**Row-straddling field robot: product brief**

**Who needs it**
- Growers of leafy greens on raised beds are short of hands for weeding and checking rows. They want a light, battery-driven carrier that straddles one bed, runs in the furrows and takes their tools along.
- We build each one to order, about 30 a year. Growers repair on the farm with hand tools.

**The field**
- Furrows 1,000 mm apart, centre to centre, with floors at least 200 mm wide.
- Bed tops 700 mm wide; plants up to 500 mm above the furrow floor.
- Rain, mud and sun, 0 to 40 °C. Electronics to IP54.

**Work**
- Carries a 20 kg tool.
- The tool mount takes a rearward pull of 312 N at ground level.
- At least 0.9 m/s; 2 hours per charge.
- Stands on a 10 degree slope with power off, and can then be released and pushed by hand.

**Must fit**
- Existing tools: a fork over a 30 mm wide bar, with four M8 bolts at 50 mm pitch. Supply is 24 V, 4 A through an M12 A-coded 5-pin socket.
- A 150 mm satellite antenna with a 5/8-11 thread and a view of the sky. Also a row camera and a 7 inch monitor for someone walking behind.

**Transport and handling**
- Van space 1,600 mm wide, 1,250 mm long, 1,200 mm high.
- At most 75 kg with batteries.
- Batteries change without tools; no lift over 10 kg.

**Safety**
- Two emergency stops at opposite corners; either one stops all drive.

**Cost**
- Build cost at most €7,000, with no large tooling bill before the first sale.

**Making**
- We have a general workshop for cutting, machining, welding, printing and assembly. Ordinary regional suppliers cover castings, mouldings, sheet work, profiles, forgings, circuit boards, heat treatment and finishing.

---

**1. What the field and the tool ask**

- The robot's parts add up to about 69 kg, so it weighs 89 kg with its tool.
- I put the batteries over the driven axle, which should then carry about 60% of the weight. That is 89 × 9.81 × 0.6 / 2 = 262 N a wheel. I allow three times that, 786 N, for bumps.
- The tool's rated pull is 312 N at the ground. I size the frame for 464 N, the drives' short peak.

**2. Two driven wheels and two castors**

Four driven wheels would grip better. They need two more gearmotors of 5.3 kg each, with drivers and chains, which takes the mass past the 75 kg limit and spends the cost aim on drives. Two large front wheels, driven separately, steer by their speed difference, and two bought castors follow.

The wheels are 500 mm in diameter with a track of 1,030 mm. The castors stand at 940 mm. Both tracks lie on the furrow floors.

**3. Hold each wheel on both sides**

A wheel hung from one side would bend its 12 mm axle with 786 N × 66 mm = 52 N m, or about 306 MPa before any chain pull. I therefore put a rail on each side of the wheel, with a slotted lug under each. The axle enters from below, so a wheel drops out once its nuts are loose and its chain is open. The two rails belong to separate weldments, so a slotted shim, 2 mm nominal, takes up their error.

**4. Drive: motor above the mud, chain to the wheel**

- A gearless hub motor would have to give the whole wheel torque at 40 rpm, which means a large special motor. A gearmotor on the axle line would sit 139 mm lower, with its foot 164 mm above the furrow floor, within reach of the mud.
- A bought 200 W gearmotor stands on the rails instead, with its shaft 389 mm up. It drives through 50:1 and a 16 to 24 tooth chain, 75:1 in all.
- Torque: 0.64 N m × 50 × 0.86 × 1.5 × 0.95 = 39 N m a wheel. Two wheels give 2 × 39 / 0.25 = 312 N.
- Speed: 3,000 / 75 = 40 rpm, or 1.05 m/s.
- At the 58 N m peak the lower run pulls 58 / 0.0486 = 1,190 N. Run straight, it would pass within a few millimetres of the motor plate's front edge. A plain roller lifts it clear, and a nylon shoe guides the upper run, which is slack in forward drive. In reverse that run is the tight one and will wear the shoe; if tests show a short life, a second roller must replace it.
- The motor plate slides in slots to tension the chain.
- A 0.5 N m spring brake in each motor gives 2 × 0.5 × 75 / 0.25 = 300 N at the ground. A hand lever releases it.

**5. A frame that can be welded flat and bolted together**

- Steel tube with 1 mm walls could meet the mass limit, but it would need rust protection inside as well as out. I use 6061-T6 tube, mostly with 2 mm walls, anodised, with drain holes in the closed rails.
- A deck welded in one piece would be 1,042 × 920 mm and need a jig and an anodising tank of that size. I weld two halves and push them over two 300 mm splice tubes.
- Each side has an outer frame and an inner ladder, bolted together. Where a plate or a cross bar ties two weldments together, 9 mm holes under heavy washers let its M6 bolts find their place.
- A bolt would crush a thin tube. At each bolt through a tube, one wall is opened for a bonded sleeve that stands on the other wall.
- The inner rail works hardest. At peak torque the roller and the motor feet bend it to about 120 MPa at its bolt holes, against a yield of about 240 MPa.

**6. The tool mount**

The tools' fork fixes a 30 mm rail. It lies on two cross bars 240 mm apart, which hang under the deck rails.

- At peak pull the bars take 464 × 710 / 240 = 1,370 N up and down, plus half the payload.
- Between supports 360 mm apart this bends the 30 × 30 × 2 bar by 127 N m, or 90 MPa at the bolt hole. Sideways bending brings it to about 100 MPa.
- The rail itself reaches about 35 MPa.

**7. Two batteries, each in its own box**

- One 24 V lead pack would weigh over 12 kg, above the lifting limit. Lithium is lighter but costs more, so the cost aim keeps two sealed 12 V, 20 Ah lead batteries in series.
- They hold 480 Wh. At an average of 110 W, two hours take 220 Wh, or 46%.
- Each boxed battery is about 7 kg. Undo the plug's collar and one star knob, slide the box back 12 mm and lift it by the handle on its lid. A dropped box can break a foot, so both boxes have the handle, and nothing on either lid must first come off.
- Charging gas needs 28 × 0.05 × 6 cells × 8 mA/Ah × 20 Ah / 1,000 = 1.3 cm² of opening, low and high. Each box has 2.7 cm² at both levels.

**8. Electronics, stops and leads**

- One latched case holds the computer, control board, contactor and fuses. The motor drivers hang under the deck in their own sealed housings.
- Stop stations stand at front left, behind the battery box, and at rear right. Each opens both the contactor's supply and the drivers' enable line, and the brakes then close.
- Leads enter the case through split frames with their plugs on, so a damaged lead can be changed whole.
- Battery plus and minus run side by side, so that their fields largely cancel at the compass.
- The antenna's dome spans 901 to 921 mm and the battery lids are at 929 mm, so the lids and the carrying handles hide about the lowest 6 degrees of sky.
- The remote control's aerial has a magnet foot. On a battery lid it would have to come off before the box is carried away, so it stands at the deck's rear left corner, 470 mm from the compass. The remote control's reach from there is to be tested.

**9. Making 30 a year**

- **Tubes:** sawn and drilled. The fork tubes are bent in the softer T4 state and then aged, with a centreline radius of 85 mm.
- **Plates and brackets:** laser-cut, and folded where needed. No special dies.
- **Battery boxes, case and sensor housing:** printed in nylon powder. Moulds for 30 to 60 pieces a year would break the tooling limit. The case is painted to seal its pores.
- **Case lid:** clear polycarbonate, vacuum-formed over a simple tool.
- **Axles, spacers, bushes, antenna post:** turned.
- **Bought:** wheels, tyres, castors, gearmotors, drivers, chains, rollers, batteries, stops, connectors and radio units.

**10. Assembly and service**

1. Weld deck halves, side frames and ladders; drill the deck halves, anodise, bond in the sleeves.
2. Join the deck over the splice tubes.
3. Bolt on side frames, ladders, castors and idlers.
4. Lift in the wheels and shim them. Add gearmotors and chains.
5. Rivet on the bare deck plates, while there is room for the riveter. Then fit drivers, cross bars and tool rail.
6. Fit equipment and leads, and the batteries last.
7. Test direction, brakes and both stops with the wheels raised.

**11. Check against the brief**

- **Furrows:** met. Tyres run 490 to 540 mm and castors, trailing straight, 439 to 501 mm from the middle; the 200 mm floors lie at 400 to 600 mm.
- **Bed 700 mm wide:** met while the castors trail, with 792 mm between the castor plates.
- **Plants 500 mm high:** met over the straddled bed, where the lowest leads hang at about 600 mm; missed at the edges of the neighbouring beds.
- **20 kg tool and 312 N pull:** the bars and rails worked above stay under yield in a single pull. Fatigue at their holes, and strength at the welds, where heat about halves the yield, have to be worked out. The legs, their joints and the welds are to be tested.
- **Tool bolts and socket:** met by four M8 holes at 50 mm pitch across the 30 mm rail and an M12 A-coded 5-pin socket. By the usual 80% rule a 4 A fuse would carry only 0.8 × 4 = 3.2 A for long, so the 4 A feed has one of 4 / 0.8 = 5 A; whether that fuse holds a steady 4 A in summer heat and still protects the lead and its 4 A socket is to be tested.
- **0.9 m/s:** met, 1.05 m/s.
- **2 hours:** met on estimated consumption only while the tool draws and pulls little; to be tested. A tool at a steady 4 A adds 24 × 4 = 96 W, so two hours take 2 × (110 + 96) = 412 Wh, or 86% of the 480 Wh, where lead batteries drained that fast give only about three quarters. That is a miss; such tools need larger batteries, chosen for 0 °C, in larger boxes that still keep within the 10 kg lift. Their type and the boxes' size and place have to be worked out. A steady 312 N pull is a miss too: it takes 312 × 1.05 × 2 = 655 Wh at the ground alone. Growers must be asked for their tools' average pull, and the batteries sized for it.
- **10 degree slope:** the brakes give 300 N where 89 × 9.81 × sin 10° = 152 N is needed. Tyre grip is to be tested. A hand lever releases each brake; the push that the gearing then needs is to be tested.
- **Van space:** met, 1,422 × 1,112 × 1,068 mm.
- **75 kg:** not shown. Bought parts of 42 kg, made parts of 24 kg, and fasteners and leads of 3 kg make about 69 kg without the changes named here. These must fit in the 6 kg left, or the frame must get lighter; to be weighed with them.
- **Battery change:** met with the 20 Ah batteries, about 7 kg and no tools.
- **Farm repairs:** met for wheels, chains, motors and castors, which come off with spanners, keys and pliers; a bent weldment must be replaced whole.
- **Antenna, camera, monitor:** met. The 150 mm antenna on its 5/8-11 stud sees the sky above about 6 degrees, but for the router's two thin whips. The camera looks ahead and 30 degrees down, and the 156 × 88 mm screen, 7 inches across, faces the rear.
- **Stops:** met in the circuit; to be tested, as is the reach to the front one, 330 mm behind the deck's front edge.
- **IP54 and 0 to 40 °C:** to be tested.
- **€7,000:** not costed; a priced parts list is needed before release. Two drives, lead batteries and the absence of injection moulds and press dies serve it. The ribbed profiles of the deck beams and braces must come from stock, or they need extrusion dies.

Weak spots, none of them agreed with the buyer yet:

- The motors reach about 60 mm over the edge of each neighbouring bed, 313 mm above the furrow floor, and will brush taller plants there. They must stand at least 500 − 313 = 187 mm higher; the longer chain, the rails' bending under its pull and the tipping under braking have to be worked out.
- A castor that swings round when the robot reverses sweeps 185 mm from its swivel, to 470 − 185 = 285 mm from the middle, and cuts into the bed's shoulder and up to 65 mm of its top. Long reversing belongs on the headland. For reversing in the row each castor has a swivel lock, a spring pin that is set by hand and holds it trailing; it must be drawn back before the robot turns. Steering with it locked is to be tested.
- Pulling 312 N uses the whole rated drive, with nothing left for rolling, and needs a grip of 0.6 to 0.65 at the driven tyres, so on loose soil they will slip first. If tools must pull that hard on the move, the gearmotors and the load on the driven tyres must grow.
- Track and ride height are fixed.

The model below doesn't yet have the higher motors or the larger batteries, and both hold up its release.

design.py (build123d, millimetres) builds the pieces and their assembly, and ends with product, the parts list, where each made piece names the folder of its shop programs. Its other words: bodies: what moves as one, the first standing still; joins: how the copies of a body hold; joints: a tree, each at 0 in the pose drawn; couples: gears, screws, belts and cables; rolls: how it runs on the floor; cables: drawn only; order: each copy with the way it comes from, and how far; show: about six seconds of the product at work; along: threaded on before the wire is fixed; carries: the load of its use; yearly: how many are made in a year; spec: the ratings, loads, sizes and flows of such a product; drives: what moves each axis; tools: tool points with their payload. Part 1 of 4:

FILE: design.py
import math

from build123d import *

# Row-straddling field robot. x runs across, y runs back from the front beam's face, z is up.

SIDES = (-1, 1)  # left, right
UP, DOWN, FRONT, BACK = (0, 0, 1), (0, 0, -1), (0, -1, 0), (0, 1, 0)
BASE = (Align.CENTER, Align.CENTER, Align.MIN)
CLEAR = {3: 3.4, 4: 4.5, 5: 5.5, 6: 6.6, 8: 9, 10: 11}  # clearance holes, ISO 273 medium
COARSE = {4: 0.7, 5: 0.8, 6: 1, 8: 1.25, 12: 1.75}  # thread pitches, ISO 261

# Deck: two halves of ribbed tube, welded in one jig and pushed together over two splice tubes
# Track and ride height are fixed: the splice and the leg channels are each bolted in one place
DECK_L, DECK_Z = 920, 750
BEAM, WALL, TUBE_R = 40, 2, 2
RIBS, RIB_PITCH, RIB_W, RIB_DEEP = 7, 5, 4, 0.4
BEAM_FROM, BEAM_TO = 0.5, 521
UNDER_Z, BEAM_Z = DECK_Z - BEAM, DECK_Z - BEAM / 2
BEAM_Y = (BEAM / 2, DECK_L - BEAM / 2)
SIDE_BEAM_X, DECK_RAIL_X, SIDE_BEAM_L = BEAM_TO - BEAM / 2, 180, DECK_L - 2 * BEAM
SPLICE, SPLICE_WALL, SPLICE_L, SPLICE_LEAD = 35, 3, 300, 2
NUT_BAR_W, NUT_BAR_T, NUT_BAR_L, NUT_BAR_SCREW_X, NUT_BAR_CSK = 16, 6, 280, 55, 9.2
SPLICE_X, LOCK_X = (25, 85), 128
LOCK_W, LOCK_D, LOCK_H, LOCK_CBORE, LOCK_SINK = 32, 28, 20, 11, 6.5
PLUG_HEAD, PLUG_DEEP, PLUG_FIT = 4, 13, BEAM - 2 * WALL + 0.08
CHEEK_X, CHEEK_L, CHEEK_H, CHEEK_T, CHEEK_R, CHEEK_PITCH, CHEEK_PLAY = 427, 172, 48, 4, 8, 42, 0.25  # the bolts draw the cheeks in by this play
CHEEK_BOLT_Z = 672
CHEEK_BEVEL, CHEEK_LEAD = 3, 2  # a groove that the weld fills, and a lead-in for the leg
PLATE_T, PLATE_X, PLATE_Y, PLATE_R = 2, (160, 515), (90, 915), 6
TONGUE_X, TONGUE_Y, TONGUE_R = 300, 8, 40
TOP_Z = DECK_Z + PLATE_T
RIVET_X, RIVET_Y, RIVET_HOLE, RIVET_PLATE_HOLE = (340, 470), (230, 480, 680, 860), 4.1, 4.5  # the tubes are drilled after welding
BAR_Y, BAR_L, BAR, BAR_PITCH = (360, 600), 400, 30, 70
BAR_Z = UNDER_Z - BAR
TOOL_RAIL, TOOL_RAIL_X, TOOL_RAIL_Y = 30, BAR_PITCH / 2, (235, 640)
TOOL_Y, TOOL_Z, TOOL_PITCH, TOOL_BOLTS = sum(BAR_Y) / 2, UNDER_Z + TOOL_RAIL / 2, 50, 4  # a tool's fork is bolted across the rail with M8
SLEEVE_D, WIDE_SLEEVE_D, SLEEVE_WALL, SLEEVE_PLAY = 10, 12, 1.5, 0.2  # sleeves, bonded in with epoxy, keep the bolts from crushing the tubes
FLOAT_HOLE = 9  # for an M6 that joins two weldments, under a heavy washer
DRAIN, DRAIN_END, DRAIN_PAST_LUG = 5, 15, 75  # under each closed end, for weld gas, anodising bath and rain
PILOT = {2.5: 2, 2.9: 2.3, 4.2: 3.3}  # for thread-forming screws
CLINCH_D, CLINCH_H, CLINCH_HOLE, CLINCH_SHANK = 7.9, 2, 5.4, 0.9  # self-clinching nut M4
CLIP_D, CLIP_W, CLIP_T, CLIP_GRIP, CLIP_HOLE, CLIP_REACH, CLIP_END = 12, 10, 1.2, 2.6, 4.4, 14, 19  # nylon P-clip
MOTOR_CLIP_AT, BAR_CLIP_X = (438, 560), (70, 140)  # their screws
HANK_Y = 270  # the clip that holds the tool lead's spare length

# Side frames
LEG_X, LEG_W, LEG_D, LEG_FOOT_Z = 448, 40, 30, 256
LEG_IN, LEG_OUT, LEG_L = LEG_X - LEG_W / 2, LEG_X + LEG_W / 2, UNDER_Z - LEG_FOOT_Z
BRACE_BOLT_X, BRACE_ANGLE = LEG_X - 2 * CHEEK_PITCH, 45
BRACE_FROM = -(LEG_IN - BRACE_BOLT_X) / math.cos(math.radians(BRACE_ANGLE))
BRACE_TO = (UNDER_Z - CHEEK_BOLT_Z) / math.sin(math.radians(BRACE_ANGLE))
CHANNEL_W, CHANNEL_H, CHANNEL_T, CHANNEL_Z, CHANNEL_L = 36, 30, 2.5, 220, 336
CHANNEL_HOLE_Z = [242 + 50 * k for k in range(7)]
CHANNEL_BOLT_Z = CHANNEL_HOLE_Z[4::2]
DOUBLER_W, DOUBLER_L, DOUBLER_R, DOUBLER_Z = 22, 126, 3, 490
RAIL, RAIL_Z = 25, 272
RAIL_TOP, INNER_X, OUTER_X = RAIL_Z + RAIL, LEG_IN + RAIL / 2, 580
INNER_FROM, OUTER_FROM = BEAM_Y[0] + CHANNEL_W / 2, BEAM_Y[0] + RAIL / 2
FORK_TOP_Z, FORK_FOOT_Z, FORK_R = 630, 243, 85
THICK = 6  # lugs, motor plates and castor plates
LUG_TOP, LUG_FOOT, LUG_BELOW, LUG_SLOT, LUG_R, LUG_LAND = 56, 40, 20, 12.4, 4, 4

# Drive wheel, bought as one unit: three spokes, an ISO 5775 406 rim and a six-bolt disc mount; its own z points inboard
WHEEL_X, AXLE_Y, TYRE_R, TYRE_W, TYRE_WALL, TREAD_BLOCKS = 515, 68, 250, 50, 3, 45
AXLE_Z, BEAD_GRIP = TYRE_R, 0.2
SPOKE_ANGLE = {-1: 38, 1: 68}
RIM_IN, RIM_WELL, RIM_SEAT, RIM_OUT, RIM_W, RIM_WALL, RIM_WELL_W = 192, 195, 203, 210, 30, 2, 13
RING_W, WINDOW_R, SPOKES, SPOKE_W, SPOKE_T, SPOKE_BEVEL = 18, 180, 3, 44, 24, 28
WINDOW_ROOT_R, WINDOW_TIP_R = 130, 26
VALVE_ANGLE, VALVE_HOLE = 214, 8.5
HUB_D, HUB_FACE, HUB_BACK, HUB_DRAFT, HUB_FILLET, HUB_BORE = 58, 35, -29, 2, 4, 24
SPIGOT_D, SPIGOT_H, SPROCKET_PCD, SPROCKET_TAP, LEAD_IN = 34.5, 3.5, 44, 11, 0.5  # international standard disc mount, six M5
BEARING_6201, IDLER_BEARING = (12, 32, 10), (8, 22, 11)  # bore, outside, width
HUB_END, HUB_SEAT, SEAT_FLOAT = HUB_FACE + SPIGOT_H, 31.98, 0.5  # 32 N7 for bearings with C3 play
SHIM, SHIM_T = 24, 2  # picked from 0.5 to 4 thick, it takes up what the two weldments stray
LUG_X = (INNER_X + RAIL / 2 - LUG_LAND, OUTER_X - RAIL / 2 + LUG_LAND + SHIM_T)  # the faces toward the wheel
SPACER_D, SPACER_BORE, SPACER_L = 18, 12.2, WHEEL_X - HUB_END - LUG_X[0]
SPACER_FLANGE_D, SPACER_FLANGE_T = 24, 5  # as wide as the washer on the lug's other face
HUB_TUBE_L = HUB_END - HUB_BACK - 2 * BEARING_6201[2]
AXLE_D, AXLE_L, AXLE_THREAD, AXLE_RELIEF, AXLE_RELIEF_D, AXLE_CHAMFER = 11.98, 176, 17, 3.15, 9.4, 1.2

# Chain drive: ISO 606 chain 083, 16 to 24 teeth
PITCH, ROLLER, CHAIN_IN, LINK_T, LINK_H, LINK_WAIST, PIN_D, PIN_L, LINKS = 12.7, 7.75, 4.88, 1.4, 10.3, 7.5, 4.1, 12.9, 86
MOTOR_TEETH, WHEEL_TEETH, TOOTH_T, GEAR_RATIO = 16, 24, 4, 50
CHAIN_X = WHEEL_X - HUB_FACE - TOOTH_T / 2
# The runs are drawn together behind the bracket: the lower one rolls over a plain roller, the slack upper one slides under a shoe
IDLER_Y, IDLER_Z, IDLER_D, IDLER_FLANGE, IDLER_W, IDLER_GROOVE = 255, 290, 54, 62, 17, 13.6
SHOE_Z, SHOE_R, SHOE_L, SHOE_H, SHOE_W, SHOE_SCREWS, SHOE_CBORE, SHOE_SINK = 352, 30, 38, 18, 20, [(-9, 11), (9, 11)], 9.5, 5
SHEET, HEAVY_SHEET = 3, 5
SHELF_BEND, BRACKET_BEND, STAND_BEND = (SHEET, 3), (HEAVY_SHEET, 5), (HEAVY_SHEET, 7.5)  # thickness, inner radius
BRACKET_X, BRACKET_W, BRACKET_TOP_W, BRACKET_KNEE_Z, BRACKET_TOP_Z, BRACKET_PITCH, BRACKET_R = 460, 84, 24, 345, 378, 60, 5
BUSH_D, BUSH_BORE, BUSH_NOSE_D, BUSH_NOSE_L, BUSH_L = 18, 8.2, 12, 1.5, CHAIN_X - IDLER_BEARING[2] / 2 - BRACKET_X - HEAVY_SHEET

# Gearmotor: its own z points outward from the gearhead's face, away from the output shaft
GEAR_X, GEAR, GEAR_L, SHAFT_H, SHAFT_OFFSET, SHAFT_D, SHAFT_L = 508, 110, 68, 86, 20, 22, 36
FOOT_W, FOOT_T, FOOT_BOLT_X, FOOT_BOLT_Y = 150, 11, (14, 46), 65
MOTOR, MOTOR_CORNER, FLANGE_T, MOTOR_END, MOTOR_BORE, COVER_D, COVER_T = 104, 9, 13, 201, 90, 88, 2
STATOR_FROM, STATOR_L, STATOR_BORE, POLES, SHIELD_AT, SHIELD_T = 96, 40, 48, 9, 154, 12
PLUG_AT, PLUG_SIZE, GEAR_SEAM = 137, (40, 24, 13), 10
BRAKE_D, BRAKE_L, LEVER_AT, LEVER_PIN, LEVER = 46, 25, 176, 6, (14, 45, 4)  # the hand release lies under the motor
KEY, KEY_L, KEY_SUNK, KEY_AT, SPROCKET_HUB, SPROCKET_L = 6, 20, 3.5, -19, 42, 26  # DIN 6885 key
SHAFT_Z = RAIL_TOP + THICK + SHAFT_H
MOTOR_PLATE_X, MOTOR_PLATE_L, MOTOR_BOLT_Y, MOTOR_SLOT, MOTOR_WINDOW = (425, 595), 220, (370, 550), 16, (40, 110)

# Castors
CASTOR_X, CASTOR_Y, CASTOR_D, CASTOR_W, TRAIL, CASTOR_TOP, CASTOR_PITCH, CASTOR_T = 470, 745, 220, 62, 75, 140, 112, 4
RACE_D, RACE_H, CASTOR_HUB, CASTOR_AXLE = 96, 16, 72, 12
SWIVEL_PIN, SWIVEL_PIN_D = [(0, -58)], 8  # of the swivel lock, in front of the swivel while the castor trails
CASTOR_PLATE_X, CASTOR_PLATE_L, CASTOR_SCREW_Y, CSK_D = (396, 595), 250, 108, 13.5
POST_D, POST_WALL = 16, 2.5

# Battery boxes: each lifts off with its battery, once its plug and one knob are undone
BOX_X, BOX_Y, BOX_W, BOX_D, BOX_H, LID_H, BOX_R, SKIN = {-1: -412, 1: 404}, 104, 196, 124, 155, 22, 6, 3
POD_D, POD_Z, POD_H, LID_SKIRT, PANEL_Y, PANEL_Z, PANEL_HOLE = 38, 42, 106, 3, 72, 118, 22.5  # the breaker sits in the outer wall, the socket in the inner one
VENT, VENT_X, EAVE = (30, 3), (-40, 0, 40), 8  # 270 mm2 low and 270 mm2 at the ceiling, where EN 62485-2 asks 134 of each
SMALL_GLAND, LARGE_GLAND, GLAND_THREAD, GLAND_PLAY = (12, 15, 21), (20, 25, 27), 9, 0.5  # EN 60423 thread, across flats, height
SMALL_NUT, LARGE_NUT, PANEL_NUT = (12, 18, 5), (20, 26, 6), (22, 27, 5)  # thread, across flats, thickness
SOCKET_FLANGE, SOCKET_NOSE, SOCKET_TAIL, BATTERY_PLUG_L, POLE_PITCH = 3, 10, 16, 48, 6
BATTERY, TERMINAL_X, TERMINAL_Y, TERMINAL_DROP = (181, 77, 167), 78, 27, 14  # 12 V 20 Ah sealed lead battery
BATTERY_PLAY, CURB_H, CURB_LEAD, BATTERY_PAD = 1.6, 16, 3.5, (120, 60, 6)  # the lid squeezes the pad by a third
LID_SCREWS, BOSS_D, INSERT_D, INSERT_L = (182, 110), 11, 5, 6
BOX_FEET, FOOT_NECK, FOOT_HEAD, FOOT_PLAY, KEYHOLE_L = [(-50, -50), (50, -50)], 8, 14, 0.3, 12  # they slide forward into keyholes
KNOB_Y, KNOB_BOSS, KNOB_INSERT_D, KNOB_INSERT_L = 50, 14, 7, 10
HANDLE_L, HANDLE_W, HANDLE_H, HANDLE_Y, HANDLE_SCREWS, RECESS = 120, 22, 9, -36, 100, (70, 17, 9)
PAD_W, PAD_H, PAD_X, PAD_Z = 44, 122, -48, 84

# Electronics case
CASE_X, CASE_Y, CASE, CASE_H, CASE_R, CASE_FLANGE, CASE_FLANGE_T, CASE_LIP = 363, 550, 250, 63, 12, 264, 4, 8
RISER, RISER_L, CASE_BOLTS = 30, 240, (204, 190)
CASE_Z = TOP_Z + RISER
GASKET_T, GASKET_FREE = 4, 6
COVER_H, COVER_WALL, COVER_DRAFT, COVER_EDGE, SHIELD, SHIELD_R, SHIELD_THICK = 39, 2.2, 4, 5, 236, 8, 1
KEEPER_X, KEEPER_W, KEEPER_H, KEEPER_BEND, BAIL_R = 120, 26, 5, (SHIELD_THICK, 1), 1.8  # turned-up lips that the latches' bails hook behind
TAPE, TAPE_X = (19, 220, 1), 107
COVER_Z = CASE_Z + CASE_H + GASKET_T
LATCH_Y, LATCH_W, LATCH_H, LATCH_SCREWS, LATCH_SCREW_Z = 80, 34, 34, 18, -28
CASE_GLAND_Z, CHARGE_X, SWITCH_X, BREATHER_X = 36, -85, 10, 85
ENTRY, ENTRY_HOLE, ENTRY_SCREWS, ENTRY_PITCH = (120, 40, 17), (86, 24), 102, (17, 12)  # split frames: leads go in with their plugs on
# The leads in each frame: column from the left as seen from outside, row and diameter
FRONT_LEADS = {"antenna": (-2, 1, 3.5), "camera": (-2, -1, 4), "front stop": (-1, -1, 5), "router": (-1, 1, 5), "converter plus": (0, 1, 3.5), "converter minus": (0, -1, 3.5),
               "bus": (1, -1, 4), "tool": (1, 1, 4), "battery plus": (2, 1, 5), "battery minus": (2, -1, 5)}
SIDE_LEADS = {"rear stop": (-2, 1, 5), "monitor": (-2, -1, 5), "modem": (-1, 1, 3.5), "right driver": (0, 0, 9), "left driver": (1, 0, 9), "sensors": (2, 1, 3.5), "five volts": (2, -1, 3.5)}
STAND_H, STAND_D = 8, 7  # bosses under the boards
BOARD_Z = CASE_Z + SKIN + STAND_H
BOARD, BOARD_T, BOARD_R = (110, 80), 1.6, 3
BOARD_PLUGS = {"J1": (-36, -33), "J2": (-16, -33), "J4": (10, -33), "J8": (22, -33), "J3": (36, -33), "J5": (26, 33), "J6": (-20, 33), "J9": (49, -12)}
# What the case holds: middle, screw places and thickness under the screw heads
INSIDE = {"board": ((-48, 28), [(x, y) for x in (-50, 0, 50) for y in (-35, 35)], BOARD_T),
          "computer": ((56, 30), [(x, y) for x in (-24.5, 24.5) for y in (-39, 19)], BOARD_T),
          "receiver": ((-30, 97), [(-26, 0), (26, 0)], BOARD_T),
          "contactor": ((50, -55), [(-29, 0), (29, 0)], 2),
          "fuses": ((-42, -55), [(-48, 0), (48, 0)], 2),
          "guard": ((102, -22), [(0, -28), (0, 28)], 2)}

# Other deck equipment: middle, size and screw places
HOUSING_AT, HOUSING, HOUSING_R, HOUSING_CAP_H, HOUSING_SCREWS, HOUSING_GLAND_Z = (-274, 400), (76, 62, 54), 12, 50, 52, 36
HOUSING_LIP, CAP_BOSS_DROP, INERTIAL_Y, RADIO_Y = 3, 2, -14, 10
UNITS = {"router": ((206, 285), (100, 80, 32), [(10, -25), (10, 25)]),
         "converter": ((-203, 415), (58, 64, 30), [(-16, -20), (-16, 20)]),
         "compass": ((-354, 388), (76, 76, 56), [(-20, 0), (20, 0)]),
         "modem": ((-330, 700), (100, 70, 32), [(-35, 0), (35, 0)])}
# Keyed M8 sockets of the units: mouth and outward direction
SOCKET_D, SOCKET_H, SOCKET_DEEP, LEAD_PLUG_L = 12, 4, 7, 36
SOCKETS = {"router": [((-26, 40, 12), BACK), ((50, 15, 14), (1, 0, 0))], "compass": [((0, 38, 10), BACK)], "modem": [((30, -35, 12), FRONT), ((50, 0, 12), (1, 0, 0))],
           "monitor": [((44, -28, 0), DOWN), ((-44, -28, 0), DOWN)]}
DRIVER_X, DRIVER_Y, DRIVER, DRIVER_FLANGE, DRIVER_FLANGE_T, DRIVER_SCREWS = 340, 560, (100, 160, 38), 124, 3, (112, 140)
DRIVER_PLUGS = {"bus": (0, -1), "motor": (0, 1), "supply": (32, 1)}  # across, and at the front or the rear end, which is far from the compass
GROMMET_AT, GROMMET_HOLE, GROMMET_BORE, GROMMET_D, GROMMET_LIP = (363, 350), 25, 19, 31, 2
STOP_AT = {-1: (-445, 330), 1: (380, 830)}  # one stop station at the front left, one at the rear right
STATION, STATION_BASE, STATION_H, STATION_WALL, STATION_SCREWS = 68, 27, 53, 2.5, [(-20, 27), (20, -27)]
AERIAL_AT = (-185, 895)
STUB_AT, STUB_DISC = (-440, 850), (40, 1)  # its magnet stays well away from the compass
WHIP_X, WHIP_Y, WHIP_L, WHIP_LEAN = (-42, 6), 20, 285, 4
ANTENNA_Y, ANTENNA_D, ANTENNA_Z = 98, 150, 866
MAST_D, MAST_TAP, STUD_D, STUD_L, STUD_PITCH, STUD_RELIEF, STUD_RELIEF_D = 24, 18, 15.875, 15, 2.309, 4, 12.4  # 5/8-11 UNC survey stud
MAST_FOOT_D, MAST_FOOT_RIM, MAST_FOOT_TOP, MAST_FOOT_H = 84, 8, 30, 27
MAST_L = ANTENNA_Z - DECK_Z - MAST_FOOT_H
SHELF_W, SHELF_END, TAB_EDGE, TAB_R = 90, 146, 14, 6
CAMERA, CAMERA_Y, CAMERA_SCREWS, CAMERA_TILT = (50, 24, 23), -13, 30, 30
MONITOR, MONITOR_TILT, MONITOR_UP, STAND_W, STAND_NECK, STAND_NECK_Z, STAND_KNEE_Z, STAND_L, STAND_SCREWS = (180, 112, 24), 15, 62, 84, 32, 46, 779, 62, (24, 48)
MONITOR_X = -sum(SPLICE_X) / 2
WEB_Y = BEAM / 2 + SHELF_BEND[1]  # from the front beam's screws to the upright of the antenna shelf


# Holes of the sawn pieces, in their own coordinates: mouth, direction, diameter, depth
def down_through(size, z, d, depth=None):
    return ((0, size / 2, z), (0, -1, 0), d, depth or size)


def up_through(size, z, d, depth=WALL):
    return ((0, -size / 2, z), (0, 1, 0), d, depth)


def sleeved(holes, d=SLEEVE_D):
    """The near wall is opened for a sleeve, which stands on the far wall."""
    return holes + [(mouth, way, d + SLEEVE_PLAY, WALL) for mouth, way, _, _ in holes]


def polar(r, degrees):
    return (r * math.cos(math.radians(degrees)), r * math.sin(math.radians(degrees)))


HALF_BEAM_HOLES = [up_through(BEAM, x, CLEAR[6]) for x in (*SPLICE_X, LOCK_X)] + [down_through(BEAM, x, RIVET_HOLE, WALL) for x in RIVET_X]
SPLICE_HOLES = [up_through(SPLICE, s * x, CLEAR[6], SPLICE_WALL) for s in SIDES for x in (*SPLICE_X, LOCK_X)]
SPLICE_SUNK_HOLES = [up_through(SPLICE, s * NUT_BAR_SCREW_X, CLEAR[4], SPLICE_WALL) for s in SIDES]
NUT_BAR_HOLES = [down_through(NUT_BAR_T, s * x, 6) for s in SIDES for x in (*SPLICE_X, LOCK_X)] + [down_through(NUT_BAR_T, s * NUT_BAR_SCREW_X, 4) for s in SIDES]
LONG_BEAM_HOLES = [down_through(BEAM, y - BEAM, RIVET_HOLE, WALL) for y in RIVET_Y] + [up_through(BEAM, z, DRAIN) for z in (DRAIN_END, SIDE_BEAM_L - DRAIN_END)]
SIDE_BEAM_HOLES = [((-BEAM / 2, 0, HANK_Y - BEAM), (1, 0, 0), PILOT[4.2], WALL)] + LONG_BEAM_HOLES
DECK_RAIL_HOLES = LONG_BEAM_HOLES + sleeved([down_through(BEAM, y - BEAM, CLEAR[6]) for y in BAR_Y])
BAR_HOLES = (sleeved([down_through(BAR, s * DECK_RAIL_X, FLOAT_HOLE) for s in SIDES], WIDE_SLEEVE_D)
             + sleeved([down_through(BAR, s * x, CLEAR[6]) for s in SIDES for x in (BAR_PITCH / 2, 1.5 * BAR_PITCH)])  # the tool rail's sleeves stand on sleeves of their own size
             + [up_through(BAR, s * x, PILOT[4.2]) for s in SIDES for x in BAR_CLIP_X])
TOOL_BOLT_Y = [TOOL_Y + (k - (TOOL_BOLTS - 1) / 2) * TOOL_PITCH for k in range(TOOL_BOLTS)]
TOOL_RAIL_HOLES = (sleeved([up_through(TOOL_RAIL, y - TOOL_RAIL_Y[0], CLEAR[6], TOOL_RAIL) for y in BAR_Y])
                   + sleeved([((-TOOL_RAIL / 2, 0, y - TOOL_RAIL_Y[0]), (1, 0, 0), CLEAR[8], TOOL_RAIL) for y in TOOL_BOLT_Y], WIDE_SLEEVE_D))
RISER_HOLES = sleeved([up_through(RISER, s * CASE_BOLTS[1] / 2, CLEAR[4], RISER) for s in SIDES])
LEG_HOLES = sleeved([down_through(LEG_D, CHEEK_BOLT_Z - LEG_FOOT_Z, CLEAR[8])], WIDE_SLEEVE_D) + sleeved([((LEG_W / 2, 0, z - LEG_FOOT_Z), (-1, 0, 0), CLEAR[6], LEG_W) for z in CHANNEL_BOLT_Z])
BRACE_HOLES = sleeved([down_through(LEG_D, 0, CLEAR[8])], WIDE_SLEEVE_D) + [((LEG_W / 2, 0, BRACE_FROM - LEG_W / 2 + DRAIN_END), (-1, 0, 0), DRAIN, WALL)]
CHANNEL_HOLES = [((0, 0, z - CHANNEL_Z), (0, 1, 0), CLEAR[6], CHANNEL_T) for z in CHANNEL_HOLE_Z]
BRACKET_BOLT_Y = [IDLER_Y + s * BRACKET_PITCH / 2 for s in SIDES]
RAIL_BOLT_Y = [*MOTOR_BOLT_Y, *(CASTOR_Y + s * CASTOR_SCREW_Y for s in SIDES)]
IDLER_HOLE = ((0, BRACKET_X - INNER_X + HEAVY_SHEET, IDLER_Z - RAIL_Z), FRONT, CLEAR[8], HEAVY_SHEET)
SHOE_HOLES = [((x, IDLER_HOLE[0][1], SHOE_Z + z - RAIL_Z), FRONT, 5, HEAVY_SHEET) for x, z in SHOE_SCREWS]
OUTER_DRAINS, INNER_DRAINS = ([up_through(RAIL, z, DRAIN) for z in (DRAIN_PAST_LUG, DECK_L - 2 * start - DRAIN_END)] for start in (OUTER_FROM, INNER_FROM))
OUTER_RAIL_HOLES = OUTER_DRAINS + sleeved([down_through(RAIL, y - OUTER_FROM, FLOAT_HOLE) for y in RAIL_BOLT_Y], WIDE_SLEEVE_D)
INNER_RAIL_HOLES = INNER_DRAINS + sleeved([up_through(RAIL, y - INNER_FROM, CLEAR[6], RAIL) for y in BRACKET_BOLT_Y] + [down_through(RAIL, y - INNER_FROM, CLEAR[6]) for y in RAIL_BOLT_Y])
POD_HOLES = {s: ((s * BOX_W / 2, PANEL_Y, PANEL_Z), (-s, 0, 0), PANEL_HOLE, SKIN) for s in SIDES}
CHARGE_HOLE, SWITCH_HOLE, BREATHER_HOLE = (((x, CASE / 2, CASE_GLAND_Z), FRONT, gland[0] + GLAND_PLAY, SKIN) for x, gland in ((CHARGE_X, LARGE_GLAND), (SWITCH_X, SMALL_GLAND), (BREATHER_X, SMALL_GLAND)))
INSERTS = {1: (0, 5), 3: (3.3, 3.5)}  # a gland's seal by its number of leads: their pitch radius and diameter
HOUSING_GLAND_HOLES = [((0, HOUSING[1] / 2, HOUSING_GLAND_Z), FRONT, LARGE_GLAND[0] + GLAND_PLAY, SKIN)]
STATION_HOLE = ((0, -STATION / 2, STATION_BASE / 2), BACK, SMALL_GLAND[0], GLAND_THREAD)


def radial(r, degrees, d, depth):
    return ((*polar(r, degrees), 0), (*polar(-1, degrees), 0), d, depth)


def grid(pitches):
    return [(i * pitches[0] / 2, j * pitches[1] / 2) for i in SIDES for j in SIDES]


SPOKE_ANGLES = [360 / SPOKES * k for k in range(SPOKES)]
RIM_VALVE_HOLE = radial(RIM_WELL, VALVE_ANGLE, VALVE_HOLE, RIM_WELL - RIM_IN + 1)
RING_VALVE_HOLE = radial(RIM_IN, VALVE_ANGLE, VALVE_HOLE, RIM_IN - WINDOW_R + 4)


# The chain's path, in the plane of the drive: u back from the axle, v up from it
def pitch_radius(teeth):
    return PITCH / 2 / math.sin(math.pi / teeth)


def riding_radius(r):
    """Of the pins, where the link plates lie on a plain round face."""
    return r + LINK_H / 2


def chain_runs(motor_y):
    """For each wheel of the loop: middle, radius (negative for the shoe and the idler), heading on and off it, pitches round it and on to the next."""
    axle = Vector(AXLE_Y, AXLE_Z)
    wheels = [(Vector(0, 0), pitch_radius(WHEEL_TEETH)), (Vector(IDLER_Y, SHOE_Z + SHOE_R) - axle, -riding_radius(SHOE_R)),
              (Vector(motor_y, SHAFT_Z) - axle, pitch_radius(MOTOR_TEETH)), (Vector(IDLER_Y, IDLER_Z) - axle, -riding_radius(IDLER_D / 2))]
    spans = [(math.atan2((b - a).Y, (b - a).X) + math.asin((rb - ra) / (b - a).length), math.sqrt((b - a).length ** 2 - (rb - ra) ** 2)) for (a, ra), (b, rb) in zip(wheels, wheels[1:] + wheels[:1])]
    runs = []
    for k, (middle, r) in enumerate(wheels):
        on, off = spans[k - 1][0], spans[k][0]
        wrap = (math.copysign(1, r) * (on - off)) % math.tau
        runs.append((middle, r, on, off, wrap / (2 * math.asin(PITCH / 2 / abs(r))), spans[k][1] / PITCH))
    return runs


def taut_motor_y():
    """The motor plate slides back in its slots until the chain is taut; in use it is set to 5 mm of sag."""
    near, far = (sum(MOTOR_BOLT_Y) / 2 + s * MOTOR_SLOT for s in SIDES)
    while far - near > 0.001:
        y = (near + far) / 2
        near, far = (y, far) if sum(run[4] + run[5] for run in chain_runs(y)) < LINKS else (near, y)
    return near


def chain_pins():
    """Each pin's place; the first lies in a gap of the wheel sprocket."""
    runs, tooth = chain_runs(MOTOR_Y), 360 / WHEEL_TEETH
    s, pins = (math.degrees(runs[0][2]) + 90 - SPOKE_ANGLE[-1]) % tooth / tooth, []
    for middle, r, on, off, wrap, straight in runs:
        while s < wrap + straight:
            heading = on - min(s, wrap) * 2 * math.asin(PITCH / 2 / r)
            pins.append(middle + Vector(-math.sin(heading), math.cos(heading)) * r + Vector(math.cos(off), math.sin(off)) * max(s - wrap, 0) * PITCH)
            s += 1
        s -= wrap + straight
    return pins


MOTOR_Y = taut_motor_y()
LAST_PIN = max(chain_pins(), key=lambda p: p.X) - Vector(MOTOR_Y - AXLE_Y, SHAFT_Z - AXLE_Z)
KEY_ANGLE = math.degrees(math.atan2(LAST_PIN.Y, LAST_PIN.X)) + 90


# Features that many pieces share
def drill(holes):
    for mouth, way, d, depth in holes:
        with Locations(Plane(Vector(mouth) - Vector(way), z_dir=way)):
            Cylinder(d / 2, depth + 1, align=BASE, mode=Mode.SUBTRACT)


def block(size, at=(0, 0, 0), r=0, mode=Mode.ADD):
    """A block that stands on the point at, with round upright edges."""
    with BuildSketch(Plane.XY.offset(at[2])) as outline:
        with Locations(at[:2]):
            RectangleRounded(size[0], size[1], r) if r else Rectangle(size[0], size[1])
    extrude(outline.sketch, amount=size[2], mode=mode)


def rounds(d, z0, z1, places=((0, 0),), mode=Mode.ADD):
    with Locations(*[(x, y, z0) for x, y in places]):
        Cylinder(d / 2, z1 - z0, align=BASE, mode=mode)


def lathe(points):
    """Half a section, as (radius, z)."""
    with BuildSketch(Plane.XZ) as section:
        with BuildLine():
            Polyline(*points, close=True)
        make_face()
    return section.sketch


def turned(points):
    with BuildPart() as part:
        revolve(lathe(points), axis=Axis.Z)
    return part.part


def ribbed_outline(w, h):
    """Outline of the extruded tube, grooved on its two faces w wide."""
    face = [(-w / 2, h / 2 - RIB_DEEP), (RIB_DEEP - w / 2, h / 2)]
    for k in range(RIBS):
        x = (k - (RIBS - 1) / 2) * RIB_PITCH
        face += [(x - RIB_W / 2, h / 2), (x, h / 2 - RIB_DEEP), (x + RIB_W / 2, h / 2)]
    face += [(w / 2 - RIB_DEEP, h / 2), (w / 2, h / 2 - RIB_DEEP)]
    return (face + [(-x, -y) for x, y in face])[::-1]


BEAM_OUTLINE = [(-y, x) for x, y in ribbed_outline(BEAM, BEAM)]
BRACE_OUTLINE = ribbed_outline(LEG_W, LEG_D)


def tube(w, h, z0, z1, holes, wall=WALL, outline=None):
    with BuildPart() as part:
        with BuildSketch(Plane.XY.offset(z0)):
            Polygon(*outline, align=None) if outline else RectangleRounded(w, h, TUBE_R)
            Rectangle(w - 2 * wall, h - 2 * wall, mode=Mode.SUBTRACT)
        extrude(amount=z1 - z0)
        drill(holes)
    return part.part


def sleeve_profile(d, bore, length, edge=0.3):
    return [(bore / 2, 0), (d / 2 - edge, 0), (d / 2, edge), (d / 2, length - edge), (d / 2 - edge, length), (bore / 2, length)]


def flanged_profile(d, bore, length, flange_d, flange_t, edge=0.3):
    return sleeve_profile(flange_d, bore, flange_t, edge)[:-1] + [(d / 2, flange_t)] + sleeve_profile(d, bore, length, edge)[3:]


def bent_strip(path, width, t, r):
    """Sheet t thick along a path of (y, z) corners on its mid-plane, bent at the inner radius r."""
    with BuildPart() as strip:
        with BuildSketch(Plane.YZ):
            with BuildLine():
                FilletPolyline(*path, radius=r + t / 2)
            trace(line_width=t)
        extrude(amount=width / 2, both=True)
    return strip.part


# Deck
def make_half_beam():
    return tube(BEAM, BEAM, BEAM_FROM, BEAM_TO, HALF_BEAM_HOLES, outline=BEAM_OUTLINE)


def make_side_beam():
    return tube(BEAM, BEAM, 0, SIDE_BEAM_L, SIDE_BEAM_HOLES, outline=BEAM_OUTLINE)


def make_deck_rail():
    return tube(BEAM, BEAM, 0, SIDE_BEAM_L, DECK_RAIL_HOLES, outline=BEAM_OUTLINE)


def make_splice_tube():
    with BuildPart() as splice:
        add(tube(SPLICE, SPLICE, -SPLICE_L / 2, SPLICE_L / 2, SPLICE_HOLES, wall=SPLICE_WALL))
        for plane in (Plane.XZ, Plane.YZ):  # both ends are chamfered on all four sides
            with BuildSketch(plane) as side:
                Rectangle(SPLICE, SPLICE_L)
                chamfer(side.vertices(), SPLICE_LEAD)
            extrude(amount=SPLICE, both=True, mode=Mode.INTERSECT)
        with Locations(*[Plane(mouth, z_dir=-Vector(way)) for mouth, way, _, _ in SPLICE_SUNK_HOLES]):
            CounterSinkHole(CLEAR[4] / 2, NUT_BAR_CSK / 2, SPLICE_WALL + 1, counter_sink_angle=90)
    return splice.part


def make_nut_bar():
    with BuildPart() as bar:
        Box(NUT_BAR_W, NUT_BAR_T, NUT_BAR_L)
        drill(NUT_BAR_HOLES)
    return bar.part


def make_tool_rail():
    return tube(TOOL_RAIL, TOOL_RAIL, 0, TOOL_RAIL_Y[1] - TOOL_RAIL_Y[0], TOOL_RAIL_HOLES)


def make_case_riser():
    return tube(RISER, RISER, -RISER_L / 2, RISER_L / 2, RISER_HOLES)


def make_cross_bar():  # it bears 20 kg on the rail and the peak pull of 464 N on a tool at the ground
    return tube(BAR, BAR, -BAR_L / 2, BAR_L / 2, BAR_HOLES)


def make_lock_block():
    with BuildPart() as lock:
        block((LOCK_W, LOCK_D, LOCK_H))
        with Locations((0, 0, LOCK_H)):
            CounterBoreHole(CLEAR[6] / 2, LOCK_CBORE / 2, LOCK_SINK)
    return lock.part


def cheek_outline():
    with BuildSketch() as outline:
        Rectangle(CHEEK_L, CHEEK_H, align=(Align.CENTER, Align.MAX))
        fillet(outline.vertices().group_by(Axis.Y)[0], CHEEK_R)
        with Locations((0, CHEEK_BOLT_Z - UNDER_Z)):
            with GridLocations(CHEEK_PITCH, 0, 4, 1):
                Circle(CLEAR[8] / 2, mode=Mode.SUBTRACT)
    return outline.sketch


def make_cheek_plate():
    """The face toward the leg is z = 0; it is welded from the outside only, so that no bead stands in the leg's way."""
    with BuildPart() as cheek:
        extrude(cheek_outline(), amount=CHEEK_T)
        with BuildSketch(Plane.YZ):
            Polygon((0, CHEEK_T), (-CHEEK_BEVEL, CHEEK_T), (0, CHEEK_T - CHEEK_BEVEL), align=None)
            Polygon((-CHEEK_H, 0), (CHEEK_LEAD - CHEEK_H, 0), (-CHEEK_H, CHEEK_LEAD), align=None)
        extrude(amount=CHEEK_L / 2, both=True, mode=Mode.SUBTRACT)
    return cheek.part


def unit_screws(*names):
    return [(UNITS[n][0][0] + x, UNITS[n][0][1] + y) for n in names for x, y in UNITS[n][2]]


def station_screws(s):
    return [(STOP_AT[s][0] + x, STOP_AT[s][1] + y) for x, y in STATION_SCREWS]


def driver_screws(s):
    return [(s * DRIVER_X + x, DRIVER_Y + y) for x, y in grid(DRIVER_SCREWS)]


def clinch_nuts(s):
    return driver_screws(s) + [(s * MOTOR_CLIP_AT[0], MOTOR_CLIP_AT[1])]


def rivets(s):
    return [(s * x, y) for x in (DECK_RAIL_X, SIDE_BEAM_X) for y in RIVET_Y] + [(s * x, y) for x in RIVET_X for y in BEAM_Y]


CASE_BOLT_AT = [(CASE_X + x, CASE_Y + y) for x, y in grid(CASE_BOLTS)]
HOUSING_FEET = [(s * HOUSING_SCREWS / 2, 0) for s in SIDES]
HOUSING_FEET_AT = [(HOUSING_AT[0] + x, HOUSING_AT[1] + y) for x, y in HOUSING_FEET]


def deck_plate(s, holes):
    """A tongue reaches forward under the battery box."""
    with BuildPart() as plate:
        with BuildSketch() as outline:
            corners = [(PLATE_X[0], PLATE_Y[0]), (TONGUE_X, PLATE_Y[0]), (TONGUE_X, TONGUE_Y), (PLATE_X[1], TONGUE_Y), (PLATE_X[1], PLATE_Y[1]), (PLATE_X[0], PLATE_Y[1])]
            Polygon(*[(s * x, y) for x, y in corners[::s]], align=None)
            fillet([v for v in outline.vertices() if (v.X, v.Y) != (s * TONGUE_X, PLATE_Y[0])], PLATE_R)
            fillet(outline.vertices().sort_by_distance((s * TONGUE_X, PLATE_Y[0]))[0], TONGUE_R)
            feet = [(BOX_X[s] + x, BOX_Y + y + KEYHOLE_L) for x, y in BOX_FEET]
            with Locations(*[(x, y - KEYHOLE_L / 2) for x, y in feet]):
                SlotCenterToCenter(KEYHOLE_L, FOOT_NECK + 2 * FOOT_PLAY, rotation=90, mode=Mode.SUBTRACT)
            for d, places in [(RIVET_PLATE_HOLE, rivets(s)), (CLEAR[6], [(s * DECK_RAIL_X, y) for y in BAR_Y] + [(BOX_X[s], BOX_Y + KNOB_Y)]), (FOOT_HEAD + 1, feet),
                              (CLINCH_HOLE, clinch_nuts(s) + station_screws(s)), *holes]:
                with Locations(*places):
                    Circle(d / 2, mode=Mode.SUBTRACT)
        extrude(amount=PLATE_T)
    return plate.part


def make_left_deck_plate():
    return deck_plate(-1, [(CLEAR[4], unit_screws("converter", "compass", "modem") + HOUSING_FEET_AT)])


def make_right_deck_plate():
    return deck_plate(1, [(CLEAR[4], unit_screws("router") + CASE_BOLT_AT), (GROMMET_HOLE, [GROMMET_AT])])


# Side frames
def make_leg():
    return tube(LEG_W, LEG_D, 0, LEG_L, LEG_HOLES)


def make_brace():
    with BuildPart() as brace:
        add(tube(LEG_W, LEG_D, BRACE_FROM - LEG_W, BRACE_TO + LEG_W, BRACE_HOLES, outline=BRACE_OUTLINE))
        split(bisect_by=Plane((0, 0, BRACE_FROM), z_dir=(1, 0, 1)), keep=Keep.TOP)  # mitre on the leg
        split(bisect_by=Plane((0, 0, BRACE_TO), z_dir=(1, 0, -1)), keep=Keep.TOP)  # mitre under the beam
    return brace.part


def make_fork_tube():
    with BuildPart() as fork:
        with BuildLine(Plane.XZ) as path:
            FilletPolyline((0, 0), (OUTER_X - LEG_OUT, 0), (OUTER_X - LEG_OUT, FORK_FOOT_Z - FORK_TOP_Z), radius=FORK_R)
        with BuildSketch(Plane.YZ):
            RectangleRounded(RAIL, RAIL, TUBE_R)
            Rectangle(RAIL - 2 * WALL, RAIL - 2 * WALL, mode=Mode.SUBTRACT)
        sweep(path=path.wire())
    return fork.part


def make_outer_rail():
    return tube(RAIL, RAIL, 0, DECK_L - 2 * OUTER_FROM, OUTER_RAIL_HOLES)


def make_inner_rail():
    return tube(RAIL, RAIL, 0, DECK_L - 2 * INNER_FROM, INNER_RAIL_HOLES)


def make_leg_channel():
    with BuildPart() as channel:
        with BuildSketch():
            Rectangle(CHANNEL_W, CHANNEL_H, align=(Align.CENTER, Align.MIN))
            with Locations((0, CHANNEL_T)):
                Rectangle(CHANNEL_W - 2 * CHANNEL_T, CHANNEL_H, align=(Align.CENTER, Align.MIN), mode=Mode.SUBTRACT)
        extrude(amount=CHANNEL_L)
        drill(CHANNEL_HOLES)
    return channel.part


def make_channel_doubler():
    with BuildPart() as doubler:
        block((DOUBLER_W, DOUBLER_L, PLATE_T), r=DOUBLER_R)
    return doubler.part


def make_axle_lug():
    with BuildPart() as lug:
        with BuildSketch() as outline:
            Polygon((-LUG_FOOT / 2, -LUG_BELOW), (LUG_FOOT / 2, -LUG_BELOW), (LUG_TOP / 2, RAIL_Z - AXLE_Z), (-LUG_TOP / 2, RAIL_Z - AXLE_Z), align=None)
            with Locations((0, -LUG_BELOW)):  # the axle goes in from below
                SlotCenterToCenter(2 * LUG_BELOW, LUG_SLOT, rotation=90, mode=Mode.SUBTRACT)
            fillet(outline.vertices().group_by(Axis.Y)[0], LUG_R)
        extrude(amount=THICK)
    return lug.part


def make_axle_shim():  # it is pushed in over the axle once the wheel is in its lugs
    with BuildPart() as shim:
        with BuildSketch() as outline:
            Rectangle(SHIM, SHIM)
            with Locations((0, -SHIM / 2)):
                SlotCenterToCenter(SHIM, LUG_SLOT, rotation=90, mode=Mode.SUBTRACT)
            fillet([v for v in outline.vertices() if v.Y], 2)
        extrude(amount=SHIM_T)
    return shim.part


def make_motor_plate():
    with BuildPart() as plate:
        with BuildSketch():
            with Locations((sum(MOTOR_PLATE_X) / 2, 0)):
                RectangleRounded(MOTOR_PLATE_X[1] - MOTOR_PLATE_X[0], MOTOR_PLATE_L, PLATE_R)
            with Locations(*[(x, s * (MOTOR_BOLT_Y[1] - MOTOR_BOLT_Y[0]) / 2) for x in (INNER_X, OUTER_X) for s in SIDES]):
                SlotCenterToCenter(MOTOR_SLOT, CLEAR[6], rotation=90, mode=Mode.SUBTRACT)  # chain tension
            with Locations(*[(GEAR_X + x, s * FOOT_BOLT_Y) for x in FOOT_BOLT_X for s in SIDES]):
                Circle(CLEAR[8] / 2, mode=Mode.SUBTRACT)
            with Locations((CHAIN_X, 0)):
                RectangleRounded(*MOTOR_WINDOW, PLATE_R, mode=Mode.SUBTRACT)  # mud falls through
        extrude(amount=THICK)
    return plate.part


CASTOR_SCREWS = [(x, s * CASTOR_SCREW_Y) for x in (INNER_X, OUTER_X) for s in SIDES]
CASTOR_BOLTS = grid((CASTOR_PITCH, CASTOR_PITCH))


def castor_plate_outline():
    with BuildSketch() as outline:
        with Locations((sum(CASTOR_PLATE_X) / 2, 0)):
            RectangleRounded(CASTOR_PLATE_X[1] - CASTOR_PLATE_X[0], CASTOR_PLATE_L, PLATE_R)
        with Locations(*[(CASTOR_X + x, y) for x, y in CASTOR_BOLTS]):
            Circle(CLEAR[10] / 2, mode=Mode.SUBTRACT)
    return outline.sketch


def make_castor_plate():
    with BuildPart() as plate:
        extrude(castor_plate_outline(), amount=THICK)
        with Locations(*[(x, y, THICK) for x, y in CASTOR_SCREWS]):
            CounterSinkHole(CLEAR[6] / 2, CSK_D / 2, counter_sink_angle=90)
    return plate.part


def round_tube(d, wall, length):
    with BuildPart() as part:
        with BuildSketch():
            Circle(d / 2)
            Circle(d / 2 - wall, mode=Mode.SUBTRACT)
        extrude(amount=length)
    return part.part


def make_castor_post():
    return round_tube(POST_D, POST_WALL, RAIL)


def make_rail_sleeve():  # in the inner rails
    return round_tube(SLEEVE_D, SLEEVE_WALL, RAIL - WALL)


def make_wide_sleeve():  # in the outer rails
    return round_tube(WIDE_SLEEVE_D, SLEEVE_WALL, RAIL - WALL)


def make_short_sleeve():  # in the case risers, the tool rail and the cross bars
    return round_tube(SLEEVE_D, SLEEVE_WALL, RISER - WALL)


def make_long_sleeve():  # in the legs and the deck rails
    return round_tube(SLEEVE_D, SLEEVE_WALL, BEAM - WALL)


def make_cheek_sleeve():  # in the legs, the braces, the cross bars and the tool rail
    return round_tube(WIDE_SLEEVE_D, SLEEVE_WALL, LEG_D - WALL)


def make_idler_bracket():
    """Its own y points outward from the middle of the inner rail, z up from the rail's underside."""
    t, web, knee, top = HEAVY_SHEET, BRACKET_X - INNER_X, BRACKET_KNEE_Z - RAIL_Z, BRACKET_TOP_Z - RAIL_Z
    with BuildPart() as bracket:
        add(bent_strip([(-RAIL / 2, -t / 2), (web + t / 2, -t / 2), (web + t / 2, top)], BRACKET_W, *BRACKET_BEND))
        with BuildSketch(Plane.XZ) as outline:
            Polygon((-BRACKET_W / 2, -t), (BRACKET_W / 2, -t), (BRACKET_W / 2, knee), (BRACKET_TOP_W / 2, top), (-BRACKET_TOP_W / 2, top), (-BRACKET_W / 2, knee), align=None)
            fillet(outline.vertices().filter_by_position(Axis.Y, knee, top), BRACKET_R)
        extrude(amount=BRACKET_W, both=True, mode=Mode.INTERSECT)
        rounds(CLEAR[6], -t, 0, [(s * BRACKET_PITCH / 2, 0) for s in SIDES], Mode.SUBTRACT)
        drill([IDLER_HOLE, *SHOE_HOLES])
    return bracket.part


def make_chain_shoe():  # the middle of its face lies on the origin
    with BuildPart() as shoe:
        with BuildSketch() as outline:
            Rectangle(SHOE_L, SHOE_H, align=(Align.CENTER, Align.MIN))
            with Locations((0, SHOE_R)):
                Circle(SHOE_R, mode=Mode.INTERSECT)
            fillet(outline.vertices(), 3)
        extrude(amount=SHOE_W)
        with Locations(*[(x, y, SHOE_W) for x, y in SHOE_SCREWS]):
            CounterBoreHole(CLEAR[5] / 2, SHOE_CBORE / 2, SHOE_SINK)
    return shoe.part


# Wheel and chain drive
def wheel_windows():
    """The three openings between the spokes, where they are narrowest."""
    with BuildSketch() as windows:
        Circle(WINDOW_R)
        with PolarLocations(WINDOW_R / 2, SPOKES):
            Rectangle(WINDOW_R + 2, SPOKE_W, mode=Mode.SUBTRACT)
        fillet([v for v in windows.vertices() if Vector(v).length < SPOKE_W], WINDOW_ROOT_R)
        fillet([v for v in windows.vertices() if Vector(v).length > WINDOW_R - 1 and any(abs(abs(Vector(v).rotate(Axis.Z, -a).Y) - SPOKE_W / 2) < 0.01 for a in SPOKE_ANGLES)], WINDOW_TIP_R)
    return windows.sketch

def wheel_casting():
    """Hub, spokes and ring, parted at z = 0."""
    slope, r = math.tan(math.radians(HUB_DRAFT)), HUB_D / 2
    with BuildPart() as casting:
        with BuildSketch(Plane.XZ) as section:
            Polygon((0, HUB_BACK), (r + (HUB_BACK + HUB_FACE) * slope, HUB_BACK), (r + (HUB_FACE - SPOKE_T / 2) * slope, -SPOKE_T / 2), (WINDOW_R, -RING_W / 2), (RIM_IN, -RING_W / 2), (RIM_IN, RING_W / 2),
                    (WINDOW_R, RING_W / 2), (r + (HUB_FACE - SPOKE_T / 2) * slope, SPOKE_T / 2), (r + (HUB_FACE - HUB_END) * slope, HUB_END), (0, HUB_END), align=None)
            fillet([v for v in section.vertices() if abs(abs(v.Y) - SPOKE_T / 2) < 0.01], HUB_FILLET)
        revolve(axis=Axis.Z)
        for way in SIDES:  # the windows open out to both faces, so that the spokes have a ridge
            for window in wheel_windows().faces():
                wide = Face(window.outer_wire().offset_2d(SPOKE_T / 2 * math.tan(math.radians(SPOKE_BEVEL))))
                loft([window, wide.moved(Location((0, 0, way * SPOKE_T / 2)))], ruled=True, mode=Mode.SUBTRACT)
    return casting.part


def make_wheel_centre():
    seat, wide = HUB_SEAT, BEARING_6201[2]
    with BuildPart() as centre:
        add(wheel_casting())
        revolve(lathe([(SPIGOT_D / 2, HUB_FACE), (HUB_D, HUB_FACE), (HUB_D, HUB_END), (SPIGOT_D / 2, HUB_END)]), axis=Axis.Z, mode=Mode.SUBTRACT)  # sprocket face
        revolve(lathe([(0, HUB_BACK), (seat / 2 + LEAD_IN, HUB_BACK), (seat / 2, HUB_BACK + LEAD_IN), (seat / 2, HUB_BACK + wide + SEAT_FLOAT), (HUB_BORE / 2, HUB_BACK + wide + SEAT_FLOAT),
                       (HUB_BORE / 2, HUB_END - wide), (seat / 2, HUB_END - wide), (seat / 2, HUB_END - LEAD_IN), (seat / 2 + LEAD_IN, HUB_END), (0, HUB_END)]), axis=Axis.Z, mode=Mode.SUBTRACT)  # 6201 seats
        rounds(5, HUB_FACE - SPROCKET_TAP, HUB_FACE, SPROCKET_SCREWS, Mode.SUBTRACT)
        drill([RING_VALVE_HOLE])
    return centre.part


SPROCKET_SCREWS = [polar(SPROCKET_PCD / 2, 60 * k) for k in range(6)]
RIM_HALF = [(RIM_IN, RING_W / 2), (RIM_SEAT - 4, RIM_W / 2), (RIM_OUT, RIM_W / 2), (RIM_OUT, RIM_W / 2 - RIM_WALL), (RIM_SEAT, RIM_W / 2 - RIM_WALL), (RIM_SEAT, RIM_W / 2 - 5), (RIM_WELL, RIM_WELL_W / 2)]
RIM_SECTION = [(r, -z) for r, z in RIM_HALF] + RIM_HALF[::-1]


def make_rim():
    with BuildPart() as rim:
        revolve(lathe(RIM_SECTION), axis=Axis.Z)
        drill([RIM_VALVE_HOLE])
    return rim.part


def make_tyre():
    middle, bead = TYRE_R - TYRE_W / 2, RIM_W / 2 - RIM_WALL
    with BuildPart() as tyre:
        with BuildSketch(Plane.XZ):
            with BuildLine():
                for s in SIDES:
                    Polyline((RIM_OUT + 3, s * (bead - TYRE_WALL)), (RIM_SEAT - BEAD_GRIP, s * (bead - TYRE_WALL)), (RIM_SEAT - BEAD_GRIP, s * bead), (RIM_OUT, s * bead), (RIM_OUT, s * 20))
                    Line((RIM_OUT + 3, s * (bead - TYRE_WALL)), (RIM_OUT + 3, s * 17))
                ThreePointArc((RIM_OUT, 20), (TYRE_R, 0), (RIM_OUT, -20))
                ThreePointArc((RIM_OUT + 3, 17), (TYRE_R - 5, 0), (RIM_OUT + 3, -17))
            make_face()
        revolve(axis=Axis.Z)
        for s in SIDES:  # staggered grooves across each shoulder
            with PolarLocations(0, TREAD_BLOCKS, start_angle=s * 90 / TREAD_BLOCKS):
                with Locations(Location((middle + 19, 0, s * 16), (0, -s * 40, 0))):
                    Box(5, 9, 26, mode=Mode.SUBTRACT)
    return tyre.part


def make_inner_tube():  # blown up, it fills the tyre
    middle, r = TYRE_R - 22, 17
    with BuildPart() as inner:
        with BuildSketch(Plane.XZ):
            for size, mode in ((r, Mode.ADD), (r - 1, Mode.SUBTRACT)):
                with Locations((middle, 0)):
                    RectangleRounded(2 * size, 2 * size, size - 1, mode=mode)
        revolve(axis=Axis.Z)
        with Locations(Plane((*polar(middle - r + 0.5, VALVE_ANGLE), 0), z_dir=(*polar(-1, VALVE_ANGLE), 0))):
            Cylinder(4, 52, align=BASE)  # Schrader valve
        drill([radial(middle - r + 1, VALVE_ANGLE, 3, 44)])
    return inner.part


AXLE_PROFILE = [(AXLE_D / 2, AXLE_L / 2 - AXLE_THREAD - AXLE_RELIEF), (AXLE_RELIEF_D / 2, AXLE_L / 2 - AXLE_THREAD - AXLE_RELIEF), (AXLE_RELIEF_D / 2, AXLE_L / 2 - AXLE_THREAD), (AXLE_D / 2, AXLE_L / 2 - AXLE_THREAD),
                (AXLE_D / 2, AXLE_L / 2 - AXLE_CHAMFER), (AXLE_D / 2 - AXLE_CHAMFER, AXLE_L / 2), (0, AXLE_L / 2)]


def make_axle():
    return turned([(r, -z) for r, z in AXLE_PROFILE[::-1]] + AXLE_PROFILE)


def make_axle_spacer():  # its flange faces the lug, and its nose bears on the inner ring alone
    return turned(flanged_profile(SPACER_D, SPACER_BORE, SPACER_L, SPACER_FLANGE_D, SPACER_FLANGE_T))


def make_hub_tube():
    return turned(sleeve_profile(SPACER_D, SPACER_BORE, HUB_TUBE_L))


def make_idler_bush():  # its nose bears on the inner ring alone
    return turned([(BUSH_BORE / 2, 0), (BUSH_D / 2, 0), (BUSH_D / 2, BUSH_L - BUSH_NOSE_L), (BUSH_NOSE_D / 2, BUSH_L - BUSH_NOSE_L), (BUSH_NOSE_D / 2, BUSH_L), (BUSH_BORE / 2, BUSH_L)])


def sprocket_outline(teeth):
    """ISO 606 tooth form, with a gap on +x."""
    p, seat, flank = pitch_radius(teeth), 0.515 * ROLLER, 0.12 * ROLLER * (teeth + 2)
    half, tip_r = math.radians(70 - 45 / teeth), pitch_radius(teeth) + 0.25 * PITCH
    end, pivot = Vector(p - seat * math.cos(half), seat * math.sin(half)), Vector(p - (seat + flank) * math.cos(half), (seat + flank) * math.sin(half))
    turn = math.atan2(pivot.Y, pivot.X) - math.acos((pivot.length ** 2 + tip_r ** 2 - flank ** 2) / (2 * pivot.length * tip_r))
    tip = Vector(tip_r * math.cos(turn), tip_r * math.sin(turn))
    with BuildSketch() as outline:
        with BuildLine():
            for k in range(teeth):
                def on(v, side=1, k=k):
                    return Vector(v.X, side * v.Y).rotate(Axis.Z, 360 / teeth * k)
                RadiusArc(on(tip, -1), on(end, -1), -flank)
                ThreePointArc(on(end, -1), on(Vector(p - seat, 0)), on(end))
                RadiusArc(on(end), on(tip), -flank)
                Line(on(tip), on(tip, -1, k + 1))
        make_face()
    return outline.sketch


def wheel_sprocket_outline():
    with BuildSketch() as outline:
        add(sprocket_outline(WHEEL_TEETH))
        Circle(SPIGOT_D / 2 + 0.1, mode=Mode.SUBTRACT)
    return outline.sketch


def make_wheel_sprocket():
    with BuildPart() as sprocket:
        extrude(wheel_sprocket_outline(), amount=TOOTH_T)
        rounds(CLEAR[5], 0, TOOTH_T, SPROCKET_SCREWS, Mode.SUBTRACT)
    return sprocket.part


def make_idler_roller():  # it has no teeth to mesh; the link plates press on it with 580 N at peak torque
    half = [(IDLER_BEARING[1] / 2, IDLER_W / 2), (IDLER_FLANGE / 2, IDLER_W / 2), (IDLER_FLANGE / 2, IDLER_GROOVE / 2 + 0.5), (IDLER_D / 2, IDLER_GROOVE / 2)]
    return turned([(r, -z) for r, z in half] + half[::-1])


SET_SCREW_Z = GEAR_X + KEY_AT - CHAIN_X


def make_motor_sprocket():
    with BuildPart() as sprocket:
        extrude(sprocket_outline(MOTOR_TEETH), amount=TOOTH_T / 2, both=True)
        rounds(SPROCKET_HUB, -TOOTH_T / 2, SPROCKET_L - TOOTH_T / 2)
        rounds(SHAFT_D, -TOOTH_T, SPROCKET_L, mode=Mode.SUBTRACT)
        block((2 * (KEY - KEY_SUNK + 0.3), KEY, 2 * SPROCKET_L), (SHAFT_D / 2, 0, -TOOTH_T), mode=Mode.SUBTRACT)
        drill([((SPROCKET_HUB / 2, 0, SET_SCREW_Z), (-1, 0, 0), 6, (SPROCKET_HUB - SHAFT_D) / 2)])
    return sprocket.part


def make_key():
    with BuildPart() as key:
        with BuildSketch(Plane.YZ.offset(SHAFT_D / 2 - KEY_SUNK)):
            with Locations((0, KEY_AT)):
                SlotOverall(KEY_L, KEY, rotation=90)
        extrude(amount=KEY)
    return key.part


def chain_link(z, d, length):
    """Two waisted plates z from the middle, on two rollers or pins."""
    with BuildPart() as link:
        with BuildSketch(Plane.XY.offset(z), Plane.XY.offset(-z - LINK_T)):
            Rectangle(PITCH, LINK_WAIST)
            with GridLocations(PITCH, 0, 2, 1):
                Circle(LINK_H / 2)
        extrude(amount=LINK_T)
        rounds(d, -length / 2, length / 2, [(s * PITCH / 2, 0) for s in SIDES])
    return link.part.solid()


def make_chain():
    pins, pair = chain_pins(), (chain_link(CHAIN_IN / 2, ROLLER, CHAIN_IN), chain_link(CHAIN_IN / 2 + LINK_T + 0.2, PIN_D, PIN_L))
    places = [Location((p + q) / 2, (0, 0, math.degrees(math.atan2(q.Y - p.Y, q.X - p.X)))) for p, q in zip(pins, pins[1:] + pins[:1])]
    with BuildPart() as chain:
        add([pair[k % 2].moved(place) for k, place in enumerate(places)], clean=False)
    return chain.part


# Gearmotor, bought as one unit: its own z points outward along the output shaft, y up
MOTOR_AXIS = [(0, -SHAFT_OFFSET)]
FOOT_BOLTS = [(z, s * FOOT_BOLT_Y) for z in FOOT_BOLT_X for s in SIDES]
HOUSING_FROM, BRAKE_AT = GEAR_L + FLANGE_T, SHIELD_AT + SHIELD_T
